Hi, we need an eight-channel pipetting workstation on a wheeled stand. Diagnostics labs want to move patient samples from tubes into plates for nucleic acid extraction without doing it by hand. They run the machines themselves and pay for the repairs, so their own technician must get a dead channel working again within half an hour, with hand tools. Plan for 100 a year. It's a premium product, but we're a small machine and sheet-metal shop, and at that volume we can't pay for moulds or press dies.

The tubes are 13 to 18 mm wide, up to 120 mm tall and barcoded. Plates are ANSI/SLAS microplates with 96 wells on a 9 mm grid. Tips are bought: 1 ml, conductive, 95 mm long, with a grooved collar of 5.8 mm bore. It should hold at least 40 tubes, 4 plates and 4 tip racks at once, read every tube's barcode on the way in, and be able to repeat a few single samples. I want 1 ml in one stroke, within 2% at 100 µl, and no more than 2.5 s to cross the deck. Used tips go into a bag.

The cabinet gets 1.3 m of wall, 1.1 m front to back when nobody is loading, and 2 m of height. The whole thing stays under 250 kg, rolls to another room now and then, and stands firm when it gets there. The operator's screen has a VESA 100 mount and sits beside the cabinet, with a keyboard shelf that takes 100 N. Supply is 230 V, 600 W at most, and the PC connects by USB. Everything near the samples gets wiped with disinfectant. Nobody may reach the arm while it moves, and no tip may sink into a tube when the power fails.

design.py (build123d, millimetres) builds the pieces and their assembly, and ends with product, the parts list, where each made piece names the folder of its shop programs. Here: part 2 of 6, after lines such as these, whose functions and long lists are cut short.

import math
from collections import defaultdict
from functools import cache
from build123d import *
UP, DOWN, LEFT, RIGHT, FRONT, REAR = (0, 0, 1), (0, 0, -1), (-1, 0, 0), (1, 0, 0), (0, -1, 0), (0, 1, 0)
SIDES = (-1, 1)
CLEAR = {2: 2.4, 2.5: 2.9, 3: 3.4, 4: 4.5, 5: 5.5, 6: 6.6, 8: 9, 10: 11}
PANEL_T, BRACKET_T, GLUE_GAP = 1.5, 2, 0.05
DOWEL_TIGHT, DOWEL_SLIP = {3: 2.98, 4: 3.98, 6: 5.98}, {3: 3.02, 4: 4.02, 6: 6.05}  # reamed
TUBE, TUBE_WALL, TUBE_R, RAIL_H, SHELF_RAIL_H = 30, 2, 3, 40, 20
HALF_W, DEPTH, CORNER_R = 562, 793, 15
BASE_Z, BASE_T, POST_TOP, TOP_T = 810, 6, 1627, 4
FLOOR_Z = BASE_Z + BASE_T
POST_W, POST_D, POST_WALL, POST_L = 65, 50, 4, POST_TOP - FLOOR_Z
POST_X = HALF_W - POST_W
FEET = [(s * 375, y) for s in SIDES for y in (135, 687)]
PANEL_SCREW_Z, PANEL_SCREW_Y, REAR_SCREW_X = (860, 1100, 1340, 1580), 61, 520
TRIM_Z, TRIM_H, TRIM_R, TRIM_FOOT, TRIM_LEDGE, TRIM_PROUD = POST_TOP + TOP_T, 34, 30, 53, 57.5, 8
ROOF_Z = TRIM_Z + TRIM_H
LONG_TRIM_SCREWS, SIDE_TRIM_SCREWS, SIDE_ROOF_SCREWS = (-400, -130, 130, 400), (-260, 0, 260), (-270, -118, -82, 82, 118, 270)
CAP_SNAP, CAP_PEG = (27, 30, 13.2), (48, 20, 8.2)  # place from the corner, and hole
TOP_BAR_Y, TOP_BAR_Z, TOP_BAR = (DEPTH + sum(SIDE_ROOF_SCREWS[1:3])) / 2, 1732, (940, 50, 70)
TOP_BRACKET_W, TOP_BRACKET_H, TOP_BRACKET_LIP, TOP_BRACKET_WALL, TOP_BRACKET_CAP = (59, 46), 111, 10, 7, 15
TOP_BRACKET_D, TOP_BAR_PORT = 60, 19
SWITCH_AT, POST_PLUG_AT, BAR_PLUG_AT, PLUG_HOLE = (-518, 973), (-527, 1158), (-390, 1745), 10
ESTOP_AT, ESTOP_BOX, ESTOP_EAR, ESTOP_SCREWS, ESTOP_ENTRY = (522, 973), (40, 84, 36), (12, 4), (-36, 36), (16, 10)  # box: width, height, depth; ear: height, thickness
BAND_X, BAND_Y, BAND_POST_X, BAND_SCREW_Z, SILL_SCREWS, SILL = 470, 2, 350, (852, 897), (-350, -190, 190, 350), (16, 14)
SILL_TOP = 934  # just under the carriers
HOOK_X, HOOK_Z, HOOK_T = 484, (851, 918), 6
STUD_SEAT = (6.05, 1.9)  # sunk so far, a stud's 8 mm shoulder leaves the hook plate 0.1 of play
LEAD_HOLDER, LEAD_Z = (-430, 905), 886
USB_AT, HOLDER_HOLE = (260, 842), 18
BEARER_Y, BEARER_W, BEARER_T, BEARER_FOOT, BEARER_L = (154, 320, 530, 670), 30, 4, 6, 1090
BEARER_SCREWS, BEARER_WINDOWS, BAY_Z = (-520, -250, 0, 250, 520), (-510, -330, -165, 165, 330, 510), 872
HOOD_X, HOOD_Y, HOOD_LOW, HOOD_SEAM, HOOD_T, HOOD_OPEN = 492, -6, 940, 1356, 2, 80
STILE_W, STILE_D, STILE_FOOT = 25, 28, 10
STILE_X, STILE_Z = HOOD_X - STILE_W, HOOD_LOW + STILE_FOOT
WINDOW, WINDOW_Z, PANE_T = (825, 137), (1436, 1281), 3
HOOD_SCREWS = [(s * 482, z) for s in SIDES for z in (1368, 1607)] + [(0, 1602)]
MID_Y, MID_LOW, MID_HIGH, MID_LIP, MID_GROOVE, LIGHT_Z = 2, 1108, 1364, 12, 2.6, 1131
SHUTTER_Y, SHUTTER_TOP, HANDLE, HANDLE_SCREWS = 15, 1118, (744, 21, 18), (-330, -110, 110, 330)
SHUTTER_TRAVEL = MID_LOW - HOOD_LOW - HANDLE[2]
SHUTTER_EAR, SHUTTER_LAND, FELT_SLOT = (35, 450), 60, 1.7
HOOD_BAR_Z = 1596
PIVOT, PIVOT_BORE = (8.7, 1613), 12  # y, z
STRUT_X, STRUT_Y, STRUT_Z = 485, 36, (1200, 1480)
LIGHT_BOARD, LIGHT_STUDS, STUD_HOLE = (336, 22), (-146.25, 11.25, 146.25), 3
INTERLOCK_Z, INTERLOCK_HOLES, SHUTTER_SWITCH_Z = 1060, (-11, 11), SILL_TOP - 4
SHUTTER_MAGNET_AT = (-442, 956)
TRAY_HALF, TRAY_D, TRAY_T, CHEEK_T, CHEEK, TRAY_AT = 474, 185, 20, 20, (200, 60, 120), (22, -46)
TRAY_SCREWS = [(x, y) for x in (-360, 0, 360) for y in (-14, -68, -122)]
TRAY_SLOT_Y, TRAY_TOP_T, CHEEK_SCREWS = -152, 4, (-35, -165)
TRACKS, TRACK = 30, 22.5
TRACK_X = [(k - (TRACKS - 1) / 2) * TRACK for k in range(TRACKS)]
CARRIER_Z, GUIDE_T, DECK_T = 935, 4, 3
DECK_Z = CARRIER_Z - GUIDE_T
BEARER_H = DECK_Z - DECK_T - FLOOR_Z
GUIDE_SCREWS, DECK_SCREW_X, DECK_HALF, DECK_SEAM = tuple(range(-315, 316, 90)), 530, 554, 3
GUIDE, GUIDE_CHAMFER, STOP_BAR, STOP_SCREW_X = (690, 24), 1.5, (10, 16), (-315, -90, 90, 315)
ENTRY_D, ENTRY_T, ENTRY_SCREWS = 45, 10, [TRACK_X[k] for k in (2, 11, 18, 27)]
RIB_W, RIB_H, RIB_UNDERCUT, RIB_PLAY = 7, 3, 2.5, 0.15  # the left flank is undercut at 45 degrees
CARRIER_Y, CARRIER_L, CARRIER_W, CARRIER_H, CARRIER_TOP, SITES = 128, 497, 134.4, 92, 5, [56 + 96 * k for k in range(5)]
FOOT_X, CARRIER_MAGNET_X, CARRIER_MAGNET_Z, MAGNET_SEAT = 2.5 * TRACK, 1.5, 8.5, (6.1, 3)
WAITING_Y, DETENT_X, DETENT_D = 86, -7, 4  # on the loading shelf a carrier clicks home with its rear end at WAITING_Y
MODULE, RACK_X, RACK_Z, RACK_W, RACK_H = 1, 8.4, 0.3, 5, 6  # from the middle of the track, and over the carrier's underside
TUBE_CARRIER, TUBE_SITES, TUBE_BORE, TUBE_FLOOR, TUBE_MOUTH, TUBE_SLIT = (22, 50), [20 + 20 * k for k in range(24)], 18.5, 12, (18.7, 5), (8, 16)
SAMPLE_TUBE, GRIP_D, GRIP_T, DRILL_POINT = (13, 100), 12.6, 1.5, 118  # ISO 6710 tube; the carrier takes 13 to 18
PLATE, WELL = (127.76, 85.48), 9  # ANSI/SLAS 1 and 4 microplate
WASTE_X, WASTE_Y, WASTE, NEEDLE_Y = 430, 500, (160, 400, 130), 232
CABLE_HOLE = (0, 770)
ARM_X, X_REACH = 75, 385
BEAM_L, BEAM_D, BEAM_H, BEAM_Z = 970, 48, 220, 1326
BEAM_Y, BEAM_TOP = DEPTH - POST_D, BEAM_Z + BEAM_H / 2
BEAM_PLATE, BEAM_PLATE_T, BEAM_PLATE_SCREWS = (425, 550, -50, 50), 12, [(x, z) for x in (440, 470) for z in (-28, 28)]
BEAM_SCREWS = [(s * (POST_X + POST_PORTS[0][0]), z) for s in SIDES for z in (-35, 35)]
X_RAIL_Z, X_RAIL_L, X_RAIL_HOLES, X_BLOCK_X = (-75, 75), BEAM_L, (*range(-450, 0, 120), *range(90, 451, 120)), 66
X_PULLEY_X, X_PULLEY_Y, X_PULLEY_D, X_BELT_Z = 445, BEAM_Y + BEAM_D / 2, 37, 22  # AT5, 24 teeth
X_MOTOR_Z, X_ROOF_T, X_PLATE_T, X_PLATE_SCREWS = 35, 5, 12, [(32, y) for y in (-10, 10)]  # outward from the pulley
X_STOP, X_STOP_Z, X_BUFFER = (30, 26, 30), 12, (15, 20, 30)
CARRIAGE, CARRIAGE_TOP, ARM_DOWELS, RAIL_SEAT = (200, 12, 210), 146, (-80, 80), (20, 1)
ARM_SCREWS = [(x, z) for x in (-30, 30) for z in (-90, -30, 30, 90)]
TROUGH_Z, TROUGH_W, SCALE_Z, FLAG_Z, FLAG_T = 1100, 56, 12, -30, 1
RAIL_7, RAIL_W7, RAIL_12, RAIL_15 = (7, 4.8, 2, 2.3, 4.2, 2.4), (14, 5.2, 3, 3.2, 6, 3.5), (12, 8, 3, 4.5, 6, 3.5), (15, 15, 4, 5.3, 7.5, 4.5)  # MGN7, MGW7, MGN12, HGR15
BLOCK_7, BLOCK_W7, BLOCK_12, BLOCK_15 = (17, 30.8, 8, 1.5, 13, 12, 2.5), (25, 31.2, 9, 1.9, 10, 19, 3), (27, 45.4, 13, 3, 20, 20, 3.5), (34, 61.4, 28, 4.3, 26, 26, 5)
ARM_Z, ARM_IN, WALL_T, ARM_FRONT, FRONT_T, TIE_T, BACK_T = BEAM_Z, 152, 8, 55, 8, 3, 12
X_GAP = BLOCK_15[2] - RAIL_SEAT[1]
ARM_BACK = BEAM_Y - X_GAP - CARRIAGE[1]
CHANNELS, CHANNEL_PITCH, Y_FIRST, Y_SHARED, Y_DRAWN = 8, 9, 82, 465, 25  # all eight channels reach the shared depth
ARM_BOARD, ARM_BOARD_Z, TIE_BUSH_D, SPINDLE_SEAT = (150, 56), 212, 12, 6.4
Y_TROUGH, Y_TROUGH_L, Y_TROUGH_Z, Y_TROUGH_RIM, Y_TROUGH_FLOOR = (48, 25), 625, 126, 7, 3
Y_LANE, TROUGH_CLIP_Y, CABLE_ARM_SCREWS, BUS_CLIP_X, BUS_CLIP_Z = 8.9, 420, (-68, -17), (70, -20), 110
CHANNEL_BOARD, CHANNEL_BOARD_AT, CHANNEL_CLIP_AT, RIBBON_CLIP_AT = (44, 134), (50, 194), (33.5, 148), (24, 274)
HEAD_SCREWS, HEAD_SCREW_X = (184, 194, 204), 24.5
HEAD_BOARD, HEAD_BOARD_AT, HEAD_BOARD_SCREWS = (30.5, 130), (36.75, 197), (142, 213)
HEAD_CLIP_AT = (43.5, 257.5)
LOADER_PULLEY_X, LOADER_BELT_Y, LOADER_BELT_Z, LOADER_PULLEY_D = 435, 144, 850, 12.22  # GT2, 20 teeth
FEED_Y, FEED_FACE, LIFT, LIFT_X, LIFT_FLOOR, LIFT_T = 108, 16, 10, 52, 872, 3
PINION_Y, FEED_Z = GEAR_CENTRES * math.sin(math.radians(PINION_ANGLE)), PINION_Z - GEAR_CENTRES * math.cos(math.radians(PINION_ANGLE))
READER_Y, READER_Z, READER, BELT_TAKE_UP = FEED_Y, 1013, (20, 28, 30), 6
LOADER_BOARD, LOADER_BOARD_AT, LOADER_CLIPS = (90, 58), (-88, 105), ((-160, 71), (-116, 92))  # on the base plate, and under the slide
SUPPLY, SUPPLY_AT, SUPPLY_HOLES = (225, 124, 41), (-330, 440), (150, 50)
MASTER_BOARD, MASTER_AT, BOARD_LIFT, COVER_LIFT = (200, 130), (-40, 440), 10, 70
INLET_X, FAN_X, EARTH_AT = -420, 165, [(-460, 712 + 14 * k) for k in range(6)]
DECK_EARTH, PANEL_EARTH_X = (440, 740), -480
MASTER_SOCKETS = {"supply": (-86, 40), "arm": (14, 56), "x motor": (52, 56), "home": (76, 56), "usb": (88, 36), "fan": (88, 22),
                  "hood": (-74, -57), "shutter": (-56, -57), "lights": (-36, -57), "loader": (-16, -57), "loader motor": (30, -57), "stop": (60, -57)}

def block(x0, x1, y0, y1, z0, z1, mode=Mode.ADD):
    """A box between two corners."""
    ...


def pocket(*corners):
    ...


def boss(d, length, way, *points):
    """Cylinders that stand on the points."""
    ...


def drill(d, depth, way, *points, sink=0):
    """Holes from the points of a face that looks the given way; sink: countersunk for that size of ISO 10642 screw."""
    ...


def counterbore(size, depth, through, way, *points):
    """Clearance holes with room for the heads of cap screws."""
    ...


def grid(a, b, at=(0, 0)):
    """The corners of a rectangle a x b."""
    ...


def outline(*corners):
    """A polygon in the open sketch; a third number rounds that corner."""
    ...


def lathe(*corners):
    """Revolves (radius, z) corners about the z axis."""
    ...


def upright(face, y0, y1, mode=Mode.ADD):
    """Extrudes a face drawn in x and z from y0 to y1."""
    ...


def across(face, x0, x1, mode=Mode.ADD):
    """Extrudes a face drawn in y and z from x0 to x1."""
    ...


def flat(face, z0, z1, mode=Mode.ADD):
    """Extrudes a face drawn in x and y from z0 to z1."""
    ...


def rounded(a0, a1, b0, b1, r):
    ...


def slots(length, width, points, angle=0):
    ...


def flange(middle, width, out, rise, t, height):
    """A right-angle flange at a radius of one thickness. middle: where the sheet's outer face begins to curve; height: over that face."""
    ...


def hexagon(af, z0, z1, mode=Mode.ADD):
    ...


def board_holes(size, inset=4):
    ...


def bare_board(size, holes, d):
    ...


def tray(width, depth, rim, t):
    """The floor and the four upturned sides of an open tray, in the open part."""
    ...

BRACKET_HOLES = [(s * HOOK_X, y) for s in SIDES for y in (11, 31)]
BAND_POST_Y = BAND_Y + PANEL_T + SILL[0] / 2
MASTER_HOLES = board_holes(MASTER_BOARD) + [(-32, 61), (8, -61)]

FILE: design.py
@cache
def make_rear_panel():
    z = BAY_Z - FLOOR_Z
    with BuildPart() as panel:
        upright(rounded(-535, 535, 0, POST_L, 4), 0, PANEL_T)
        upright(slots(60, 5, [(FAN_X, z + 8 * k) for k in range(-4, 5)]), 0, PANEL_T, Mode.SUBTRACT)
        upright(slots(120, 5, [(x, 700 + 12 * k) for x in (-300, 0, 300) for k in range(5)]), 0, PANEL_T, Mode.SUBTRACT)
        upright(rounded(INLET_X - 14.5, INLET_X + 14.5, z - 17, z + 17, 2), 0, PANEL_T, Mode.SUBTRACT)
        drill(CLEAR[4], PANEL_T, FRONT, *[(s * REAR_SCREW_X, 0, h - FLOOR_Z) for s in SIDES for h in PANEL_SCREW_Z], *[(x, 0, h) for x, h in grid(71.5, 71.5, (FAN_X, z))], (PANEL_EARTH_X, 0, z))
        drill(CLEAR[3], PANEL_T, FRONT, *[(INLET_X + s * 20, 0, z) for s in SIDES])
    return panel.part


def trim(length, foot_screws, roof_screws):
    """Quarter-round trim along x; y = 0 is its outer face."""
    top, wall = TRIM_H, 2.5
    with BuildPart() as part:
        across(outline((0, 0), (0, top, TRIM_R), (50, top), (50, top - PANEL_T), (POST_W, top - PANEL_T), (POST_W, top - 6), (45, top - 6, 2), (45, 4.5, 2), (POST_W, 4.5), (POST_W, 0),
                       (42, 0), (42, top - wall, 2), (wall, top - wall, TRIM_R - wall), (wall, 0)), -length / 2, length / 2)
        drill(4, 4.5, DOWN, *[(x, TRIM_FOOT, 0) for x in foot_screws])
        drill(4, 4.5, UP, *[(x, TRIM_LEDGE, top - PANEL_T) for x in roof_screws])
    return part.part


@cache
def make_long_trim():
    return trim(2 * POST_X - 1, LONG_TRIM_SCREWS, LONG_TRIM_SCREWS)


@cache
def make_side_trim():
    return trim(DEPTH - 2 * POST_W - 1, SIDE_TRIM_SCREWS, SIDE_ROOF_SCREWS)


@cache
def make_corner_cap():
    """The origin is the cabinet's corner; both outer faces roll over like the trims."""
    def dome(wall):
        r, far, rows = TRIM_R - wall, POST_W - wall, []
        for angle in range(0, 81, 10):
            s = wall + r * (1 - math.cos(math.radians(angle)))
            rows.append(Pos(Z=TRIM_H - TRIM_R + r * math.sin(math.radians(angle)) / math.sin(math.radians(80))) * outline((s, s, CORNER_R - wall), (far, s), (far, far), (s, far)))
        loft(rows)
        flat(outline((wall, wall, CORNER_R - wall), (far, wall), (far, far), (wall, far)), 0, TRIM_H - TRIM_R)

    r, root = CAP_SNAP[2] / 2, 14
    with BuildPart() as snap:  # a split, barbed peg; its 45 degree back lets it pull out
        lathe((0, root), (r - 0.3, root), (r - 0.3, 0.3 - TOP_T), (r + 0.5, -TOP_T - 0.5), (r + 0.5, -TOP_T - 1), (r - 1, -TOP_T - 5), (0, -TOP_T - 5))
        block(-8, 8, -4.5, 4.5, -12, root, Mode.INTERSECT)
        pocket(-1, 1, -5, 5, -12, root - 1)
    with BuildPart() as hollow:
        dome(2.5)
        drill(16, TRIM_H, DOWN, (*CAP_SNAP[:2], root))
        drill(12, TRIM_H + 1, DOWN, (*CAP_PEG[:2], -1))
    with BuildPart() as cap:
        dome(0)
        add(hollow.part, mode=Mode.SUBTRACT)
        boss(CAP_PEG[2] - 0.3, TOP_T - 0.3, DOWN, (*CAP_PEG[:2], 0))
        with Locations(CAP_SNAP[:2]):
            add(snap.part)
    return cap.part


def roof_screws():
    long = [(x, y) for x in LONG_TRIM_SCREWS for y in (TRIM_LEDGE - TRIM_PROUD, DEPTH - TRIM_LEDGE)]
    return long + [(s * (HALF_W - TRIM_LEDGE), DEPTH / 2 + y) for s in SIDES for y in SIDE_ROOF_SCREWS]


@cache
def make_roof():
    a, b, y = HALF_W - 50.5, POST_X - 0.5, POST_W + 0.5
    side = [(b, 50.5 - TRIM_PROUD), (b, y), (a, y), (a, DEPTH - y), (b, DEPTH - y), (b, DEPTH - 50.5)]
    with BuildPart() as roof:
        flat(outline(*side, *[(-i, j) for i, j in reversed(side)]), 0, PANEL_T)
        drill(CLEAR[4], PANEL_T, DOWN, *[(i, j, 0) for i, j in roof_screws()])
    return roof.part


TOP_FEET = [(s * (HALF_W - TRIM_LEDGE), DEPTH / 2 + y) for s in SIDES for y in SIDE_ROOF_SCREWS[1:3]]


@cache
def make_top_bracket():
    """An open frame with a raked outer leg; x = 0 lies on the bar's end, and the lip of its cap on the bar's top."""
    (foot, head), high, lip, wall, half = TOP_BRACKET_W, TOP_BRACKET_H, TOP_BRACKET_LIP, TOP_BRACKET_WALL, TOP_BRACKET_D / 2
    axis, under = TOP_BAR_Z - ROOF_Z, high - TOP_BRACKET_CAP
    seat, feet = axis + TOP_BAR[2] / 2, [(x - TOP_BAR[0] / 2, y - TOP_BAR_Y) for x, y in TOP_FEET if x > 0]
    with BuildPart() as bracket:
        upright(outline((0, 0), (foot, 0, 1), (head, high, 5), (-lip, high, 3), (-lip, seat), (0, seat)), -half, half)
        upright(outline((wall, wall, 3), (foot - 2 * wall, wall, 3), (head - wall, under, 3), (wall, under, 3)), -half, half, Mode.SUBTRACT)
        # The screws lie inside the frame; a driver reaches them through the cap and the outer leg
        drill(CLEAR[4], wall, DOWN, *[(x, y, 0) for x, y in feet])
        drill(CLEAR[5], wall, LEFT, *[(0, s * TOP_BAR_PORT, axis) for s in SIDES])
        drill(CLEAR[6], TOP_BRACKET_CAP + 3, UP, *[(x, y, high) for x, y in feet])
        drill(CLEAR[8], foot / 2, RIGHT, *[(foot, s * TOP_BAR_PORT, axis) for s in SIDES])
    return bracket.part


@cache
def make_top_bar():
    length, depth, height = TOP_BAR
    with BuildPart() as bar:
        with BuildSketch(Plane.YZ):
            RectangleRounded(depth, height, TUBE_R)
            RectangleRounded(depth - 2 * TUBE_WALL, height - 2 * TUBE_WALL, TUBE_R - TUBE_WALL, mode=Mode.SUBTRACT)
            with Locations(*[(s * (TOP_BAR_PORT + 0.5), 0) for s in SIDES]):  # screw ports
                RectangleRounded(11, 10, TUBE_WALL)
        extrude(amount=length / 2, both=True)
        for s in SIDES:
            drill(5, 18, (s, 0, 0), *[(s * length / 2, i * TOP_BAR_PORT, 0) for i in SIDES])
        drill(PLUG_HOLE, TUBE_WALL, FRONT, (BAR_PLUG_AT[0], -depth / 2, BAR_PLUG_AT[1] - TOP_BAR_Z))
    return bar.part


BAND_SCREWS = [(x, SILL_TOP - SILL[1] / 2) for x in SILL_SCREWS] + [(s * BAND_POST_X, z) for s in SIDES for z in BAND_SCREW_Z]


@cache
def make_front_band():
    with BuildPart() as band:
        upright(rounded(-BAND_X, BAND_X, 2, SILL_TOP - FLOOR_Z, 1.5), 0, PANEL_T)
        drill(CLEAR[4], PANEL_T, FRONT, *[(x, 0, z - FLOOR_Z) for x, z in BAND_SCREWS])
        drill(HOLDER_HOLE, PANEL_T, FRONT, (LEAD_HOLDER[0], 0, LEAD_HOLDER[1] - FLOOR_Z))
    return band.part


@cache
def make_band_post():
    w, length = SILL[0], SILL_TOP - SILL[1] - FLOOR_Z
    with BuildPart() as part:
        block(-15, 15, -w / 2, w / 2, 0, length)
        drill(5, 16, DOWN, (0, 0, 0))
        drill(4, 14, UP, *[(s * 9, 0, length) for s in SIDES])
        drill(4, w, FRONT, *[(0, -w / 2, z - FLOOR_Z) for z in BAND_SCREW_Z])
    return part.part


@cache
def make_sill():
    w, h = SILL
    with BuildPart() as sill:
        block(-BAND_X, BAND_X, -w / 2, w / 2, 0, h)
        drill(4, w, FRONT, *[(x, -w / 2, h / 2) for x in SILL_SCREWS])
        counterbore(4, 5, h, UP, *[(s * BAND_POST_X + i * 9, 0, h) for s in SIDES for i in SIDES])
        drill(3, 10, REAR, *[(SHUTTER_MAGNET_AT[0] + x, w / 2, SHUTTER_SWITCH_Z - SILL_TOP + h) for x in INTERLOCK_HOLES])
        drill(CLEAR[4], w, FRONT, *[(x, -w / 2, DECK_Z - ENTRY_T / 2 - SILL_TOP + h) for x in ENTRY_SCREWS], sink=4)
        drill(DOWEL_TIGHT[DETENT_D], 5, UP, *[(x + DETENT_X, 0, h) for x in TRACK_X])
    return sill.part


@cache
def make_ball_plunger():
    with BuildPart() as plunger:
        boss(DETENT_D, 4, DOWN, (0, 0, 0))
        boss(4.6, 0.7, UP, (0, 0, 0))
        with Locations((0, 0, 0.1)):
            Sphere(1.5)
    return plunger.part


@cache
def make_shelf_bracket():
    rest = HOOD_Y + STILE_D + 3
    with BuildPart() as bracket:
        across(outline((0, 0), (40, 0), (40, 160), (rest, 160), (rest, 120, 3), (0, 120)), -13, 13)
        drill(5, 16, DOWN, *[(0, y, 0) for x, y in BRACKET_HOLES[:2]])
        for d, depth in ((5, 16), STUD_SEAT):
            drill(d, depth, FRONT, *[(0, 0, z - FLOOR_Z) for z in HOOK_Z])
    return bracket.part


@cache
def make_mains_switch():
    with BuildPart() as switch:
        upright(rounded(-16.5, 16.5, -13.5, 13.5, 2), -2.5, 0)
        upright(rounded(-13.9, 13.9, -10.9, 10.9, 2.5), 0, 20)
        for s in SIDES:  # its two snap wings
            pocket(-5, 5, 1, 17, s * 8.8, s * 11)
            across(outline(*[(y, s * z) for y, z in ((POST_WALL - 1, 9.9), (18, 9.9), (18, 10.9), (9, 10.9), (POST_WALL + 0.05, 11.6), (POST_WALL + 0.05, 10.9), (POST_WALL - 1, 10.9))]), -4, 4)
        for x, z in grid(16, 11):
            block(x - 0.4, x + 0.4, 20, 28, z - 3, z + 3)
    return switch.part


@cache
def make_switch_rocker():
    with BuildPart() as rocker:
        flat(outline((-11, -2.5), (-11, -7), (0, -4.5), (11, -4), (11, -2.5)), -8, 8)
    return rocker.part


@cache
def make_emergency_stop():
    """A slim box with an ear at each end; y = 0 is its back, which is recessed over the lead's grommet."""
    (width, height, depth), (ear, t) = ESTOP_BOX, ESTOP_EAR
    with BuildPart() as box:
        upright(rounded(-width / 2, width / 2, -height / 2, height / 2, 3), -t, 0)
        upright(rounded(-width / 2, width / 2, ear - height / 2, height / 2 - ear, 3), -depth, 0)
        drill(*ESTOP_ENTRY, REAR, (0, 0, 0))
        drill(CLEAR[4], t, FRONT, *[(0, -t, z) for z in ESTOP_SCREWS])
    return box.part


@cache
def make_emergency_button():
    with BuildPart() as button:
        lathe((0, 0), (11, 0), (11, 10), (20, 12), (20, 24, 4), (0, 24))
    return button.part


# ---------------------------------------------------------------- hood

def stile(s):
    """x = 0 is its inner face; one groove takes the middle panel and one the shutter's felt."""
    length, back = POST_TOP - STILE_Z, HOOD_Y + STILE_D
    corners = [(0, HOOD_Y), (STILE_W, HOOD_Y, 1.5), (STILE_W, back, 1.5), (0, back), (0, SHUTTER_Y + 4), (10, SHUTTER_Y + 4), (10, SHUTTER_Y - 2), (0, SHUTTER_Y - 2),
               (0, MID_Y + MID_GROOVE), (6, MID_Y + MID_GROOVE), (6, MID_Y), (0, MID_Y)]
    with BuildPart() as part:
        flat(outline(*[(s * c[0], *c[1:]) for c in corners]), 0, length)
        drill(PIVOT_BORE, STILE_W, (s, 0, 0), (s * STILE_W, PIVOT[0], PIVOT[1] - STILE_Z))
        drill(CLEAR[3], STILE_W, (s, 0, 0), (s * STILE_W, HOOD_Y + 5, HOOD_BAR_Z - 4 - STILE_Z), sink=3)
        drill(4, 8, FRONT, *[(x - s * STILE_X, HOOD_Y, z - STILE_Z) for x, z in HOOD_SCREWS if x * s > 0])
        drill(4, 13, REAR, *[(s * 17.5, back, STRUT_Z[1] + z - STILE_Z) for z in (-18, 18)])
        drill(4, 14, DOWN, *[(s * 15, HOOD_Y + y, 0) for y in (7, STILE_D - 7)])
        if s < 0:
            drill(3, 10, REAR, *[(-15, back, INTERLOCK_Z + z - STILE_Z) for z in INTERLOCK_HOLES])
    return part.part


@cache
def make_left_stile():
    return stile(-1)


@cache
def make_right_stile():
    return stile(1)


@cache
def make_stile_foot():
    with BuildPart() as foot:
        upright(outline((0, 0), (STILE_W, 0, 8), (STILE_W, STILE_FOOT), (0, STILE_FOOT)), -STILE_D / 2, STILE_D / 2)
        counterbore(4, 5, STILE_FOOT, DOWN, *[(15, s * (STILE_D / 2 - 7), 0) for s in SIDES])
    return foot.part


@cache
def make_hood_bar():
    with BuildPart() as bar:
        block(-STILE_X, STILE_X, 0, 10, -10, 10)
        for s in SIDES:
            drill(3, 14, (s, 0, 0), (s * STILE_X, 5, -4))
        drill(4, 10, FRONT, (0, 0, HOOD_SCREWS[-1][1] - HOOD_BAR_Z))
    return bar.part


@cache
def make_upper_panel():
    with BuildPart() as panel:
        upright(rounded(-HOOD_X, HOOD_X, 0, POST_TOP - HOOD_SEAM, 2), 0, HOOD_T)
        upright(slots(*WINDOW, [(0, WINDOW_Z[0] - HOOD_SEAM)]), 0, HOOD_T, Mode.SUBTRACT)
        drill(CLEAR[4], HOOD_T, FRONT, *[(x, 0, z - HOOD_SEAM) for x, z in HOOD_SCREWS])
    return panel.part


LIGHT_BOARD_X = [s * TRACKS * TRACK / 4 for s in SIDES]


@cache
def make_middle_panel():
    with BuildPart() as panel:
        side = [(STILE_X - 1, 2 * HOOD_T), (STILE_X - 1, 3 * HOOD_T), (STILE_X + 5.5, 3 * HOOD_T), (STILE_X + 5.5, MID_HIGH - MID_LOW, 2)]
        upright(outline(*side, *[(-c[0], *c[1:]) for c in reversed(side)]), 0, HOOD_T)
        flange((0, HOOD_T, 2 * HOOD_T), 2 * (STILE_X - 1), DOWN, FRONT, HOOD_T, MID_LIP)
        upright(slots(*WINDOW, [(0, WINDOW_Z[1] - MID_LOW)]), 0, HOOD_T, Mode.SUBTRACT)
        drill(7, HOOD_T, FRONT, *[(x, 0, LIGHT_Z - MID_LOW) for x in TRACK_X])
        drill(STUD_HOLE, HOOD_T, FRONT, *[(middle + x, 0, LIGHT_Z - MID_LOW) for middle in LIGHT_BOARD_X for x in LIGHT_STUDS])
    return panel.part


@cache
def make_window_pane():
    with BuildPart() as pane:
        upright(slots(WINDOW[0] + 20, WINDOW[1] + 20, [(0, 0)]), 0, PANE_T)
    return pane.part


@cache
def make_shutter():
    (ear, high), edge, top = SHUTTER_EAR, STILE_X + 7.5, SHUTTER_TOP - HOOD_LOW
    side = [(STILE_X - 1, 0, 2), (STILE_X - 1, STILE_FOOT), (edge, STILE_FOOT), (edge, STILE_FOOT + SHUTTER_LAND), (STILE_X + 1, STILE_FOOT + SHUTTER_LAND + 20)]
    # Ears behind the middle panel lengthen its guides, so that it can't cock
    side += [(STILE_X + 1, high - SHUTTER_LAND - 20), (edge, high - SHUTTER_LAND), (edge, high, 3), (edge - ear, high, 3), (edge - ear, top, 10)]
    with BuildPart() as shutter:
        upright(outline(*side, *[(-c[0], *c[1:]) for c in reversed(side)]), 0, HOOD_T)
        drill(CLEAR[3], HOOD_T, FRONT, *[(x, 0, HANDLE[2] / 2) for x in HANDLE_SCREWS])
        drill(CLEAR[4], HOOD_T, FRONT, (SHUTTER_MAGNET_AT[0], 0, SHUTTER_MAGNET_AT[1] - HOOD_LOW))
    return shutter.part


@cache
def make_shutter_handle():
    length, depth, height = HANDLE
    with BuildPart() as handle:
        across(outline((0, 0), (0, height), (-depth, height, 4), (-depth, 7, 1), (3.5 - depth, 7, 1), (3.5 - depth, height - 3.5, 1.5), (-6, height - 3.5, 1.5), (-6, 0)), -length / 2, length / 2)
        drill(3, 6, REAR, *[(x, 0, height / 2) for x in HANDLE_SCREWS])
    return handle.part


@cache
def make_shutter_felt():
    with BuildPart() as felt:
        lip = FELT_SLOT / 2
        flat(outline((0, -3), (10, -3), (10, 3), (0, 3), (0, lip), (8, lip), (8, -lip), (0, -lip)), 0, SHUTTER_EAR[1] + SHUTTER_TRAVEL)
    return felt.part


@cache
def make_strut_lug():
    """x = 0 is the face that the strut's screw seats on, y = 0 lies on the stile."""
    reach = STRUT_Y - HOOD_Y - STILE_D
    with BuildPart() as lug:
        block(-10, 8.5, 0, 5, -25, 25)
        block(-10, 0, 5, reach + 7, -8, 8)
        drill(5, 10, RIGHT, (0, reach, 0))
        drill(CLEAR[4], 5, REAR, *[(STILE_X + 17.5 - STRUT_X + 4, 5, z) for z in (-18, 18)], sink=4)
    return lug.part


STRUT_L = STRUT_Z[1] - STRUT_Z[0]
STRUT_OPEN = (Pos(0, *PIVOT) * Rot(X=-HOOD_OPEN) * Pos(0, STRUT_Y - PIVOT[0], STRUT_Z[1] - PIVOT[1])).position - Vector(0, STRUT_Y, STRUT_Z[0])
STRUT_STROKE = STRUT_OPEN.length - STRUT_L


def strut_eye():
    boss(12, 7.8, RIGHT, (-3.9, 0, 0))
    drill(6.04, 8, RIGHT, (4, 0, 0))


@cache
def make_strut_rod():
    with BuildPart() as rod:
        boss(4, 250, UP, (0, 0, 0))
        boss(9.9, 6, UP, (0, 0, 244))
        strut_eye()
    return rod.part


@cache
def make_strut_cylinder():
    low = 244 - STRUT_L - STRUT_STROKE
    with BuildPart() as cylinder:
        lathe((2.04, low - 10), (6, low - 10), (6, -16), (3, -13), (3, 0), (0, 0), (0, -25), (5, -25), (5, low), (2.04, low))
        strut_eye()
    return cylinder.part


@cache
def make_interlock():
    with BuildPart() as case:
        flat(rounded(-18, 18, -6, 6, 2), 0, 8)
        drill(CLEAR[3], 8, DOWN, *[(x, 0, 0) for x in INTERLOCK_HOLES])
    return case.part


@cache
def make_light_board():
    return bare_board(LIGHT_BOARD, [(x, 0) for x in LIGHT_STUDS], 3.2)

# ---------------------------------------------------------------- loading shelf

@cache
def make_shelf_bed():
    slot = TRAY_SLOT_Y
    with BuildPart() as bed:
        with BuildSketch(Plane.YZ):
            add(outline((0, 0), (slot + 18, 0), (slot + 18, -2), (slot - 18, -2), (slot - 18, 0), (slot - 22, 0, 1), (slot - 22, -TRAY_T, 2), (0, -TRAY_T)))
            for y0, y1 in ((-29, -3), (-95, -41), (-159, -98)):
                add(rounded(y0, y1, 2.5 - TRAY_T, -5, 2), mode=Mode.SUBTRACT)
        extrude(amount=TRAY_HALF, both=True)
        for s in SIDES:
            drill(5, 18, (s, 0, 0), *[(s * TRAY_HALF, y, -TRAY_T / 2) for y in CHEEK_SCREWS])
        drill(5, 6, UP, *[(x, y, 0) for x, y in TRAY_SCREWS])
    return bed.part


TRAY_LINES = [x - TRACK / 2 for x in TRACK_X] + [TRACK_X[-1] + TRACK / 2]


@cache
def make_shelf_top():
    """One even sheet from cheek to cheek, folded down at the front; its slots mark the tracks."""
    t, bend = TRAY_TOP_T, 2 * TRAY_TOP_T - TRAY_D
    with BuildPart() as top:
        block(-TRAY_HALF, TRAY_HALF, bend, 0, 0, t)
        flange((0, bend, t), 2 * TRAY_HALF, FRONT, DOWN, t, t + TRAY_T)
        flat(slots(30, 8, [(x, TRAY_SLOT_Y) for x in TRAY_LINES], 90), 0, t, Mode.SUBTRACT)
        drill(CLEAR[5], t, UP, *[(x, y, t) for x, y in TRAY_SCREWS], sink=5)
    return top.part


@cache
def make_shelf_underlay():
    with BuildPart() as strip:
        flat(rounded(-360, 360, -17.7, 17.7, 2), -2, 0)
    return strip.part


CHEEK_TOP = TRAY_TOP_T + 4
HOOK_LOCAL = [z - CARRIER_Z + TRAY_TOP_T for z in HOOK_Z]
HOOK_SCREWS, HEEL_SCREWS = (1, -34), [(s * 5, -65) for s in SIDES]
LEAD_GAP = (LEAD_Z - DECK_Z - 12, LEAD_Z - DECK_Z + 4)  # between the two plates, for the lead round the left post
TRAY_TILT = math.degrees(math.atan2(CHEEK[2] - CHEEK[1], CHEEK[0]))


def cheek(s):
    """x = 0 lies on the bed's end; its notches clear the studs' heads and the lead."""
    length, front, rear = CHEEK
    with BuildPart() as part:
        across(outline((-HOOK_T, CHEEK_TOP), (-length, CHEEK_TOP, 10), (-length, CHEEK_TOP - front, 10), (-HOOK_T, CHEEK_TOP - rear + HOOK_T * math.tan(math.radians(TRAY_TILT)))), *sorted((0, s * CHEEK_T)))
        counterbore(5, 8, CHEEK_T, (s, 0, 0), *[(s * CHEEK_T, y, -TRAY_T / 2) for y in CHEEK_SCREWS])
        drill(4, 14, REAR, *[(s * CHEEK_T / 2, -HOOK_T, z) for z in HOOK_SCREWS])
        drill(3, 12, REAR, *[(s * CHEEK_T / 2 + x, -HOOK_T, z) for x, z in HEEL_SCREWS])
        for low, high in (LEAD_GAP, *[(z - 15, z + 7) for z in HOOK_LOCAL]):
            across(outline((0, high), (-14, high, 4), (-14, low, 4), (0, low)), -CHEEK_T, CHEEK_T, Mode.SUBTRACT)
    return part.part


@cache
def make_left_cheek():
    return cheek(-1)


@cache
def make_right_cheek():
    return cheek(1)


def stud_plate(low, high, stud):
    upright(rounded(-CHEEK_T / 2, CHEEK_T / 2, low, high, 2), -HOOK_T, 0)
    upright(slots(16, 6.4, [(0, stud - 5)], 90), -HOOK_T, 0, Mode.SUBTRACT)


@cache
def make_hook_plate():
    with BuildPart() as plate:
        stud_plate(LEAD_GAP[1], CHEEK_TOP, HOOK_LOCAL[1])
        drill(11, HOOK_T, REAR, (0, 0, HOOK_LOCAL[1] - 9))
        drill(CLEAR[4], HOOK_T, REAR, *[(0, 0, z) for z in HOOK_SCREWS], sink=4)
    return plate.part


@cache
def make_heel_plate():
    with BuildPart() as plate:
        stud_plate(HOOK_LOCAL[0] - 5, LEAD_GAP[0], HOOK_LOCAL[0])
        drill(CLEAR[3], HOOK_T, REAR, *[(x, 0, z) for x, z in HEEL_SCREWS], sink=3)
    return plate.part


# ---------------------------------------------------------------- base frame and deck

GUIDE_Y = [y + BEARER_W / 2 + 2 for y in BEARER_Y]
DECK_SCREWS = [(s * DECK_SCREW_X, y) for s in SIDES for y in GUIDE_Y] + [(x, GUIDE_Y[-1]) for x in GUIDE_SCREWS[3:5]]
ENTRY_Y = BAND_POST_Y + (SILL[0] + ENTRY_D) / 2
GUIDE_HOLES = [(x, y) for x in GUIDE_SCREWS for y in GUIDE_Y[:3]]
STOP_SCREWS = [(x, CARRIER_Y + CARRIER_L + STOP_BAR[0] / 2) for x in STOP_SCREW_X]
WASTE_STUDS = grid(WASTE[0] + 7, 280, (WASTE_X, WASTE_Y)) + [(WASTE_X, WASTE_Y + s * (WASTE[1] + 7) / 2) for s in SIDES]
NEEDLE_SCREWS = [(X_REACH - 10, NEEDLE_Y + s * 44) for s in SIDES]


def bearer(front):
    """A channel along x whose flanges point to the rear; y = 0 is the face of its web."""
    t, line = BEARER_T, BEARER_W / 2 + 2
    with BuildPart() as part:
        across(outline((0, 0), (BEARER_W, 0), (BEARER_W, BEARER_FOOT), (t, BEARER_FOOT, 2), (t, BEARER_H - t, 2), (BEARER_W, BEARER_H - t), (BEARER_W, BEARER_H), (0, BEARER_H)), -BEARER_L / 2, BEARER_L / 2)
        drill(5, BEARER_FOOT, DOWN, *[(x, line, 0) for x in BEARER_SCREWS])
        drill(4, t, UP, *[(s * DECK_SCREW_X, line, BEARER_H) for s in SIDES])
        drill(3, t, UP, *[(x, line, BEARER_H) for x in GUIDE_SCREWS])
        drill(50, t, FRONT, *[(x, 0, BAY_Z - FLOOR_Z + 14 * front) for x in BEARER_WINDOWS])
        if front:
            z = LOADER_BELT_Z - FLOOR_Z
            for width, points in ((22.2, [(-LOADER_PULLEY_X, z)]), (CLEAR[3], grid(31, 31, (-LOADER_PULLEY_X, z)))):  # NEMA 17; the slots tension the belt
                upright(slots(width + BELT_TAKE_UP, width, points), 0, t, Mode.SUBTRACT)
            drill(5, t, FRONT, (LOADER_PULLEY_X, 0, z))
        else:
            drill(CLEAR[10], BEARER_FOOT, DOWN, *[(x, line, 0) for x, y in FEET[::2]])
    return part.part


@cache
def make_front_bearer():
    return bearer(True)


@cache
def make_bearer():
    return bearer(False)


def deck(s):
    edge, back = DECK_HALF, DEPTH - 2
    corners = [(DECK_SEAM / 2, BEARER_Y[0]), (edge, BEARER_Y[0], 3), (edge, DEPTH - POST_D - 1, 3), (POST_X - 1, DEPTH - POST_D - 1, 3), (POST_X - 1, back, 3), (20, back), (20, CABLE_HOLE[1] - 20, 8), (DECK_SEAM / 2, CABLE_HOLE[1] - 20)]
    with BuildPart() as panel:
        flat(outline(*[(s * c[0], *c[1:]) for c in corners]), 0, DECK_T)
        for d, points in ((CLEAR[4], DECK_SCREWS[:8] + [(s * DECK_EARTH[0], DECK_EARTH[1])]), (CLEAR[3], GUIDE_HOLES + DECK_SCREWS[8:]), (3, STOP_SCREWS + WASTE_STUDS + NEEDLE_SCREWS)):
            drill(d, DECK_T, DOWN, *[(x, y, 0) for x, y in points if x * s > 0])
    return panel.part


@cache
def make_left_deck():
    return deck(-1)


@cache
def make_right_deck():
    return deck(1)


@cache
def make_deck_seal():
    """Squeezed between the deck's halves, flush with them."""
    with BuildPart() as seal:
        block(-1.8, 1.8, BEARER_Y[0], CABLE_HOLE[1] - 20, 0, DECK_T)
    return seal.part


def ribs(y0, y1, z):
    """A round-ended rib on each track. Its undercut holds a carrier down, and refuses one that is the wrong way round."""
    a, cut = RIB_W / 2, RIB_UNDERCUT
    with BuildPart(mode=Mode.PRIVATE) as rib:
        flat(slots(y1 - y0, RIB_W, [(0, (y0 + y1) / 2)], 90), 0, RIB_H)
        upright(outline((cut - a, 0), (-a - 1, cut + 1), (-a - 1, 0)), y0, y1, Mode.SUBTRACT)
    with Locations(*[(x, 0, z) for x in TRACK_X]):
        add(rib.part)


def ribbed_guide(depth):
    with BuildPart() as guide:
        block(-GUIDE[0] / 2, GUIDE[0] / 2, -depth / 2, depth / 2, 0, GUIDE_T)
        chamfer(guide.edges().filter_by(Axis.X).group_by(Axis.Z)[-1], GUIDE_CHAMFER)
        ribs(3 - depth / 2, depth / 2 - 3, GUIDE_T)
        drill(CLEAR[3], GUIDE_T, UP, *[(x, 0, GUIDE_T) for x in GUIDE_SCREWS], sink=3)
    return guide.part


@cache
def make_track_guide():
    return ribbed_guide(GUIDE[1])


@cache
def make_entry_guide():
    """Its long ribs square a carrier that is pushed in from the loading shelf."""
    return ribbed_guide(ENTRY_D)


@cache
def make_entry_ledge():
    with BuildPart() as ledge:
        block(-GUIDE[0] / 2, GUIDE[0] / 2, -ENTRY_D / 2, ENTRY_D / 2, -ENTRY_T, 0)
        drill(4, 14, FRONT, *[(x, -ENTRY_D / 2, -ENTRY_T / 2) for x in ENTRY_SCREWS])
        drill(3, ENTRY_T, UP, *[(x, 0, 0) for x in GUIDE_SCREWS])
    return ledge.part


@cache
def make_carrier_stop():
    """Of steel: each carrier's magnet holds on to it."""
    (w, h), half = STOP_BAR, GUIDE[0] / 2
    with BuildPart() as stop:
        block(-half, half, -w / 2, w / 2, 0, h)
        drill(CLEAR[3], h, UP, *[(x, 0, h) for x in STOP_SCREW_X], sink=3)
    return stop.part


def running_foot(x, edge):
    """A carrier's underside over the track at x, from left to right: the groove for the rib, and the rebate for the rack."""
    a, top, rack = RIB_W / 2 + RIB_PLAY, RIB_H + 0.4, RACK_X - RACK_W / 2
    corners = [(RIB_UNDERCUT - a, 0), (-a, RIB_UNDERCUT), (-a, top), (a, top), (a, 0), (rack, 0), (rack, RACK_Z + RACK_H)]
    return [(x + i, z) for i, z in corners] + [(edge, RACK_Z + RACK_H)]


def carrier_holes(x):
    """The seat of the magnet in the rear end, and the hole that the sill's ball clicks into."""
    drill(*MAGNET_SEAT, REAR, (x + CARRIER_MAGNET_X, CARRIER_L, CARRIER_MAGNET_Z))
    drill(2.4, 2, DOWN, (x + DETENT_X, CARRIER_L - WAITING_Y + BAND_POST_Y, 0))


def wide_carrier():
    """The six-track carrier, along y, in the open part: a bridge. Its right foot alone locates it; the left one clears its rib widely."""
    w, x, under = CARRIER_W / 2, FOOT_X, CARRIER_H - CARRIER_TOP
    left = [(-w, CARRIER_H, 2), (-w, 0), (-x - 6, 0), (-x - 6, RIB_H + 0.4), (6 - x, RIB_H + 0.4), (6 - x, 0), (10 - x, 0), (10 - x, 6), (3 - w, 6, 2), (3 - w, under, 2)]
    right = [(w - 3, under, 2), (w - 3, 13.5, 2), (x - 3, 13.5), (x - 3, 6), (x - 10, 6), (x - 10, 0), *running_foot(x, w), (w, CARRIER_H, 2)]
    upright(outline(*left, *right), 0, CARRIER_L)
    carrier_holes(x)


@cache
def make_plate_carrier():
    with BuildPart() as carrier:
        wide_carrier()
        for y in SITES:
            flat(rounded(-64.2, 64.2, y - 43.1, y + 43.1, 3.2), CARRIER_H - 2, CARRIER_H, Mode.SUBTRACT)
            flat(rounded(-56, 56, y - 37, y + 37, 6), CARRIER_H - CARRIER_TOP, CARRIER_H, Mode.SUBTRACT)
    return carrier.part


@cache
def make_tip_carrier():
    with BuildPart() as carrier:
        wide_carrier()
        for y in SITES:
            flat(rounded(-56.8, 56.8, y - 38.8, y + 38.8, 6), CARRIER_H - CARRIER_TOP, CARRIER_H, Mode.SUBTRACT)
    return carrier.part


TUBE_CONE = TUBE_BORE / 2 / math.tan(math.radians(DRILL_POINT / 2))
TUBE_SEAT = TUBE_FLOOR - TUBE_CONE + SAMPLE_TUBE[0] / 2 * (1 / math.sin(math.radians(DRILL_POINT / 2)) - 1)


@cache
def make_tube_carrier():
    """Each bore ends in a cone that centres the tube's foot, has a square mouth for the grip's fingers, and a slit toward the reader."""
    (w, h), (slit, low), a = TUBE_CARRIER, TUBE_SLIT, TUBE_MOUTH[0] / 2
    with BuildPart() as site:
        lathe((0, TUBE_FLOOR - TUBE_CONE), (TUBE_BORE / 2, TUBE_FLOOR), (TUBE_BORE / 2, h), (0, h))
        flat(rounded(-a, a, -a, a, 4), h - TUBE_MOUTH[1], h)
        across(slots(2 * (h - low), slit, [(0, h)], 90), 0, w)
    with BuildPart() as carrier:
        upright(outline((-w / 2, 0), *running_foot(0, w / 2), (w / 2, h), (-w / 2, h)), 0, CARRIER_L)
        carrier_holes(0)
        with Locations(*[(0, y) for y in TUBE_SITES]):
            add(site.part, mode=Mode.SUBTRACT)
    return carrier.part


@cache
def make_tube_grip():
    """A rubber strip on the tube carrier: four fingers centre each tube, and fold into the mouth's corners under a wide one."""
    w, mouth = TUBE_CARRIER[0], TUBE_MOUTH[0] - 0.3
    with BuildSketch() as opening:
        RectangleRounded(mouth, mouth, 4)
        for angle in (45, -45):
            Rectangle(2 * mouth, 4.5, rotation=angle, mode=Mode.SUBTRACT)
        Circle(GRIP_D / 2)
        with Locations((w / 2, 0)):
            Rectangle(6, TUBE_SLIT[0])
    with BuildPart() as grip:
        with BuildSketch():
            add(rounded(-w / 2, w / 2, 4, CARRIER_L - 1, 2))
            with Locations(*[(0, y) for y in TUBE_SITES]):
                add(opening.sketch, mode=Mode.SUBTRACT)
        extrude(amount=GRIP_T)
    return grip.part


@cache
def make_carrier_rack():
    """Its teeth point down to z = 0; at the stop, a gap stands over the rear pinion."""
    pitch, depth, slope = math.pi * MODULE, 2.25 * MODULE, math.tan(math.radians(20))
    first, mouth = (FEED_Y + PINION_Y - CARRIER_Y) % pitch, pitch / 4 + MODULE * slope + 0.04
    gap = ((-mouth, 0), (depth * slope - mouth, depth), (mouth - depth * slope, depth), (mouth, 0))
    teeth = [(first + k * pitch + y, z) for k in range(int((CARRIER_L - first - mouth) / pitch) + 1) for y, z in gap]
    with BuildPart() as rack:
        across(outline((0, 0), *teeth, (CARRIER_L, 0), (CARRIER_L, RACK_H), (0, RACK_H)), -RACK_W / 2, RACK_W / 2)
    return rack.part


WELLS = [((i - 5.5) * WELL, (j - 3.5) * WELL) for i in range(12) for j in range(8)]


@cache
def make_microplate():
    with BuildPart() as plate:
        flat(rounded(-PLATE[0] / 2, PLATE[0] / 2, -PLATE[1] / 2, PLATE[1] / 2, 3.2), 0, 14.35)
        drill(6.6, 12, UP, *[(x, y, 14.35) for x, y in WELLS])
    return plate.part


@cache
def make_tip_rack():
    with BuildPart() as rack:
        flat(rounded(-61, 61, -42, 42, 4), 0, 4)
        flat(rounded(-56.7, 56.7, -38.7, 38.7, 6), -8, 0)
        boss(8, 8, UP, *[(x, y, 4) for x, y in WELLS[8:]])
        boss(5.6, 75, DOWN, *[(x, y, -8) for x, y in WELLS[8:]])
        drill(5.8, 5, UP, *[(x, y, 12) for x, y in WELLS[8:]])
        drill(6.4, 12, UP, *[(x, y, 4) for x, y in WELLS[:8]])
    return rack.part


@cache
def make_sample_tube():
    with BuildPart() as tube:
        r, length = SAMPLE_TUBE[0] / 2, SAMPLE_TUBE[1]
        lathe((0, 0), (r, 0, r - 0.05), (r, length), (r - 1, length), (r - 1, 1, r - 1.05), (0, 1))
    return tube.part


@cache
def make_waste_box():
    """It holds the bag for used tips, and stands loose between six studs."""
    with BuildPart() as box:
        tray(*WASTE, PANEL_T)
    return box.part


@cache
def make_waste_bag():
    """Its cuff is turned down over the box's rim."""
    a, b, rim, t, film = WASTE[0] / 2, WASTE[1] / 2, WASTE[2], PANEL_T, 0.3  # drawn thick, without its creases
    with BuildPart() as bag:
        block(-a - film, a + film, -b - film, b + film, rim - 25, rim + film)
        pocket(-a, a, -b, b, 0, rim)
        for wall, mode in ((2 * t, Mode.ADD), (2 * t + film, Mode.SUBTRACT)):
            block(wall - a, a - wall, wall - b, b - wall, wall - t, rim + film, mode)
    return bag.part


NEEDLES = [(k - 3.5) * CHANNEL_PITCH for k in range(CHANNELS)]


@cache
def make_needle_block():
    with BuildPart() as part:
        block(-10, 10, -50, 50, 0, 40)
        drill(4.2, 40, UP, *[(0, y, 40) for y in NEEDLES])
        counterbore(3, 19, 40, UP, *[(0, y - NEEDLE_Y, 40) for x, y in NEEDLE_SCREWS])
    return part.part


@cache
def make_teaching_needle():
    """A blind steel tip for the leak and level checks, with a tip's lead-in and groove; z = 0 is the underside of its collar."""
    with BuildPart() as needle:
        lathe((0, -16), (0.8, -16), (2, -12), (2, 0), (4, 0), (4, 10), (3.2, 10), (2.9, 9.3), (2.9, 7.5), (3.1, 7.3), (3.1, 6.9), (2.9, 6.7), (2.9, 5), (2.45, 5), (2.45, 1.5), (0, 1.5))
    return needle.part


# ---------------------------------------------------------------- electrics

@cache
def make_power_supply():
    a, b, h = SUPPLY
    with BuildPart() as supply:
        block(-a / 2, a / 2, -b / 2, b / 2, 0, h)
        pocket(-a / 2, 16 - a / 2, -b / 2 + 10, b / 2 - 10, 22, h)
        drill(4, 7, DOWN, *[(x, y, 0) for x, y in grid(*SUPPLY_HOLES)])
        drill(56, 2, UP, (60, 0, h))
    return supply.part


@cache
def make_mains_inlet():
    with BuildPart() as inlet:
        upright(rounded(-25, 25, -20, 20, 4), 0, 3)
        upright(rounded(-14.3, 14.3, -16.8, 16.8, 2), -50, 0)
        upright(outline((-12, -14), (12, -14), (12, -2), (7, 3), (-7, 3), (-12, -2)), -13, 3, Mode.SUBTRACT)  # IEC 60320 C14
        drill(CLEAR[3], 3, REAR, *[(s * 20, 3, 0) for s in SIDES])
    return inlet.part


@cache
def make_usb_socket():
    with BuildPart() as socket:
        upright(rounded(-13, 13, -15.5, 15.5, 3), 0, 2)
        boss(21.6, 24, FRONT, (0, 0, 0))
        pocket(-4.3, 4.3, -8, 2, -3.9, 3.9)  # USB type B
        drill(CLEAR[3], 2, REAR, *[(s * 9.5, 2, -s * 12) for s in SIDES])
    return socket.part


@cache
def make_usb_b_plug():
    """y = 0 is its shoulder."""
    with BuildPart() as plug:
        block(-4.3, 4.3, -9, 0, -3.9, 3.9)
        upright(rounded(-6, 6, -6, 6, 2), 0, 20)
        boss(8, 8, REAR, (0, 20, 0))
    return plug.part


@cache
def make_usb_a_plug():
    """z = 0 is where the lead leaves its round grip."""
    with BuildPart() as plug:
        r = HOLDER_HOLE / 2 - 1.9
        lathe((0, 0), (4, 0), (r, 4), (r, 24, 1), (0, 24))
        block(-6, 6, -2.25, 2.25, 24, 36)
    return plug.part


@cache
def make_fan():
    with BuildPart() as fan:
        flat(rounded(-40, 40, -40, 40, 4), 0, 25)
        drill(76, 25, DOWN, (0, 0, 0))
        boss(32, 25, UP, (0, 0, 0))
        with Locations((0, 0, 1.5)), PolarLocations(27, 4, 45):
            Box(24, 4, 3)
        drill(4, 25, DOWN, *[(x, y, 0) for x, y in grid(71.5, 71.5)])
    return fan.part


@cache
def make_pillar(length, stud):
    with BuildPart() as pillar:
        hexagon(5.5, 0, length)
        boss(3, stud, DOWN, (0, 0, 0))
        drill(3, 7, UP, (0, 0, length))
    return pillar.part


@cache
def make_master_cover():
    """It keeps drips off the board."""
    a, b = MASTER_BOARD[0] / 2 + 15, MASTER_BOARD[1] / 2 + 15
    with BuildPart() as cover:
        flat(rounded(-a, a, -b, b, 6), 0, PANEL_T)
        drill(CLEAR[3], PANEL_T, DOWN, *[(x, y, 0) for x, y in MASTER_HOLES])
    return cover.part


@cache
def make_earth_tag():
    with BuildPart() as tag:
        flat(slots(20, 8, [(6, 0)]), 0, 0.8)
        drill(4.3, 0.8, DOWN, (0, 0, 0))
    return tag.part


@cache
def make_master_board():
    x, y = MASTER_SOCKETS["supply"]
    with BuildPart() as board:
        add(bare_board(MASTER_BOARD, MASTER_HOLES, 3.2))
        drill(3, 1.6, DOWN, *[(x + s * 6.2, y - 2.3, 0) for s in SIDES])  # for the pegs of the supply's socket
    return board.part


@cache
def make_arm_board():
    return bare_board(ARM_BOARD, board_holes(ARM_BOARD), 3.2)


@cache
def make_loader_board():
    return bare_board(LOADER_BOARD, board_holes(LOADER_BOARD), 3.2)


CHANNEL_CLIP_HOLE = (CHANNEL_CLIP_AT[0] - CHANNEL_BOARD_AT[0], CHANNEL_BOARD_AT[1] - CHANNEL_CLIP_AT[1])


@cache
def make_channel_board():
    with BuildPart() as board:
        add(bare_board(CHANNEL_BOARD, board_holes(CHANNEL_BOARD), 2.7))
        drill(2.2, 1.6, DOWN, (*CHANNEL_CLIP_HOLE, 0))
    return board.part


HEAD_BOARD_HOLES = [(x - HEAD_BOARD_AT[0], HEAD_BOARD_AT[1] - z) for x, z in (*[(HEAD_SCREW_X, z) for z in HEAD_BOARD_SCREWS], HEAD_CLIP_AT)]


@cache
def make_head_board():
    return bare_board(HEAD_BOARD, HEAD_BOARD_HOLES, 2.2)


# ---------------------------------------------------------------- X axis

X_STOP_X = X_REACH + CARRIAGE[0] / 2 + X_BUFFER[0]
X_STOP_SCREWS = [X_STOP_X + X_STOP[0] / 2 + s * 7 for s in SIDES]
X_CLAMP_Z, X_BELT_T = BEAM_H / 2 + X_BELT_Z, 1.2
X_CLAMP_L = X_PULLEY_Y - X_PULLEY_D / 2 - X_BELT_T - BEAM_Y + X_GAP
RAIL_SEAT_Z = [z + (RAIL_SEAT[0] - RAIL_15[0]) / 2 for z in X_RAIL_Z]


@cache
def make_x_beam():
    """y = 0 is its front face. Both rails' seats are milled, drilled and tapped in one holding; each rail lies on its seat's lower shoulder."""
    h = BEAM_H / 2
    with BuildPart() as beam:
        with BuildSketch(Plane.YZ):
            add(rounded(0, BEAM_D, -h, h, 2))
            for z0, z1 in ((4 - h, -44), (-40, 40), (44, h - 8)):
                add(rounded(8, BEAM_D - 4, z0, z1, 3), mode=Mode.SUBTRACT)
        extrude(amount=BEAM_L / 2, both=True)
        for z in RAIL_SEAT_Z:
            pocket(-BEAM_L / 2, BEAM_L / 2, 0, RAIL_SEAT[1], z - RAIL_SEAT[0] / 2, z + RAIL_SEAT[0] / 2)
        drill(4, 8, FRONT, *[(x, 0, z) for x in X_RAIL_HOLES for z in X_RAIL_Z])
        drill(6, 8, FRONT, *[(s * x, 0, z) for s in SIDES for x, z in BEAM_PLATE_SCREWS])
        drill(3, 8, FRONT, *[(x - X_REACH, 0, FLAG_Z) for x in (-11, 11)])
        drill(7.5, 8, FRONT, (-X_REACH, 0, FLAG_Z))
        drill(5, 8, UP, *[(s * (X_PULLEY_X + x), X_PULLEY_Y + y - BEAM_Y, h) for s in SIDES for x, y in X_PLATE_SCREWS])
    return beam.part


@cache
def make_beam_plate():
    """It ties an end of the beam to its post. The beam lies between the posts, which leaves the arm the cabinet's whole depth."""
    t = BEAM_PLATE_T
    with BuildPart() as plate:
        upright(rounded(*BEAM_PLATE, 6), -t / 2, t / 2)
        for d, points in ((CLEAR[8], BEAM_SCREWS[2:]), (CLEAR[6], BEAM_PLATE_SCREWS), (5, [(x, X_STOP_Z) for x in X_STOP_SCREWS])):
            drill(d, t, FRONT, *[(x, -t / 2, z) for x, z in points])
    return plate.part


@cache
def make_x_motor_bracket():
    """The motor stands on its roof, with the pulley underneath."""
    top, under, end = X_MOTOR_Z, X_MOTOR_Z - X_ROOF_T, X_PULLEY_X - BEAM_L / 2
    with BuildPart() as bracket:
        upright(outline((end, 0), (-24, 0), (-24, under), (23, under), (23, top), (end, top)), -22, 22)
        drill(CLEAR[5], top, DOWN, *[(-x, y, 0) for x, y in X_PLATE_SCREWS])
        drill(22.2, X_ROOF_T, DOWN, (0, 0, under))
        drill(CLEAR[4], X_ROOF_T, DOWN, *[(x, y, under) for x, y in grid(25, 25)], sink=4)
    return bracket.part


@cache
def make_x_idler_plate():
    """Its slots tension the belt."""
    with BuildPart() as plate:
        flat(rounded(-20, 44, -20, 20, 5), 0, X_PLATE_T)
        flat(slots(13, CLEAR[5], X_PLATE_SCREWS), 0, X_PLATE_T, Mode.SUBTRACT)
        drill(6, X_PLATE_T, DOWN, (0, 0, 0))
    return plate.part


@cache
def make_x_motor():
    with BuildPart() as motor:
        lathe((0, -150), (18, -150), (18, -130), (20, -130), (20, -48), (21, -48), (21, 0), (11, 0), (11, 2), (4.03, 2), (4.03, -30), (0, -30))
        drill(4, 8, UP, *[(x, y, 0) for x, y in grid(25, 25)])
    return motor.part


@cache
def make_x_carriage():
    """y = 0 is the face that takes the arm."""
    w, t, h = CARRIAGE
    with BuildPart() as plate:
        side = [(w / 2, -h / 2, 6), (w / 2, h / 2, 6), (36, h / 2, 8), (36, CARRIAGE_TOP, 6)]
        upright(outline(*side, *[(-c[0], *c[1:]) for c in reversed(side)]), 0, t)
        counterbore(4, 4.5, t, FRONT, *[(x, 0, z) for s in SIDES for level in X_RAIL_Z for x, z in grid(*BLOCK_15[4:6], (s * X_BLOCK_X, level))])
        counterbore(5, 5.5, t, FRONT, *[(s * 15, 0, X_CLAMP_Z) for s in SIDES])
        counterbore(3, 4, t, FRONT, *[(s * 10, 0, SCALE_Z) for s in SIDES])
        drill(6, t, FRONT, *[(x, 0, z) for x, z in ARM_SCREWS])
        drill(3, t, FRONT, *[(s * 6, 0, FLAG_Z - 12) for s in SIDES])
        drill(DOWEL_TIGHT[6], t, FRONT, *[(x, 0, 0) for x in ARM_DOWELS])
    return plate.part


@cache
def make_x_belt_clamp():
    with BuildPart() as clamp:
        block(-25, 25, 0, X_CLAMP_L, -12.5, 12.5)
        drill(5, 16, FRONT, *[(s * 15, 0, 0) for s in SIDES])
        drill(3, 12, REAR, *[(x, X_CLAMP_L, z) for x, z in grid(36, 16)])
    return clamp.part


@cache
def make_x_clamp_plate():
    with BuildPart() as plate:
        block(-25, 25, 0, 5, -12.5, 12.5)
        for k in range(-4, 5):
            pocket(5 * k - 1.4, 5 * k + 1.4, 0, 1.2, -5.5, 5.5)
        drill(CLEAR[3], 5, FRONT, *[(x, 0, z) for x, z in grid(36, 16)])
    return plate.part


@cache
def make_x_stop():
    w, length, h = X_STOP
    with BuildPart() as stop:
        block(-w / 2, w / 2, -length, 0, -h / 2, h / 2)
        counterbore(5, 11, length, FRONT, *[(x - X_STOP_X - w / 2, -length, 0) for x in X_STOP_SCREWS])
    return stop.part


@cache
def make_x_buffer():
    """A rubber block that stops the arm from its full speed."""
    with BuildPart() as buffer:
        Box(*X_BUFFER)
    return buffer.part


@cache
def make_scale_tape(length):
    with BuildPart() as tape:
        block(-length / 2, length / 2, -1.5, 0, -5, 5)
    return tape.part


@cache
def make_read_head():
    with BuildPart() as head:
        block(-18, 18, 0, X_GAP - 2, -7, 7)
        drill(3, 8, FRONT, *[(s * 10, 0, 0) for s in SIDES])
    return head.part


@cache
def make_home_flag():
    t = FLAG_T
    with BuildPart() as flag:
        block(-11, 11, 0, t, -17, t / 2 - 2 * t)
        flange((0, 0, t / 2 - 2 * t), 22, UP, REAR, t, 21)
        drill(CLEAR[3], t, FRONT, *[(s * 6, 0, -12) for s in SIDES])
    return flag.part


@cache
def make_fork_sensor():
    with BuildPart() as sensor:
        block(-15, 15, -2, 0, -6.5, 6.5)
        block(-4, 4, -14, -2, -6.5, 6.5)
        pocket(-4, 4, -14, -5, -2.5, 2.5)
        boss(7.2, 10, REAR, (0, 0, 0))
        drill(CLEAR[3], 2, REAR, *[(x, 0, 0) for x in (-11, 11)])
    return sensor.part


@cache
def make_cable_trough():
    t, width = PANEL_T, TROUGH_W
    with BuildPart() as trough:
        block(-554, 554, 2 * t - width, -2 * t, 0, t)
        flange((0, -2 * t, 0), 1108, REAR, UP, t, 42)
        flange((0, 2 * t - width, 0), 1108, FRONT, UP, t, 18)
        drill(CLEAR[4], t, REAR, *[(s * (POST_X + x), 0, 30) for s in SIDES for x in (34, 50)])
        drill(30, t, DOWN, (0, -width / 2, 0))
        drill(CLEAR[3], t, DOWN, (BUS_CLIP_X[0], -width / 2, 0))
    return trough.part


# ---------------------------------------------------------------- arm

Y_TROUGH_SCREWS = [(s * (Y_TROUGH[0] - Y_TROUGH_RIM) / 2, Y_TROUGH_Z + Y_TROUGH[1] - Y_TROUGH_RIM / 2) for s in SIDES]


@cache
def make_y_trough():
    """The channels' flat cables roll in it, a bank to each side of its rib. y = 0 is the end that is screwed to the arm's back."""
    a, low, top, rim, t = Y_TROUGH[0] / 2, Y_TROUGH_Z, Y_TROUGH_Z + Y_TROUGH[1], Y_TROUGH_RIM, PANEL_T
    floor = low + Y_TROUGH_FLOOR
    half = [(a, low, 2), (a, top, 1), (a - rim, top, 1), (a - rim, top - rim, 1), (a - t, top - rim, 1), (a - t, floor, 1), (t / 2, floor), (t / 2, low + 12)]
    with BuildPart() as trough:
        upright(outline(*half, *[(-c[0], *c[1:]) for c in reversed(half)]), -Y_TROUGH_L, 0)
        drill(4, 14, REAR, *[(x, 0, z) for x, z in Y_TROUGH_SCREWS])
        drill(3, Y_TROUGH_FLOOR, DOWN, *[(s * Y_LANE, TROUGH_CLIP_Y - ARM_BACK + BACK_T, low) for s in SIDES])
    return trough.part
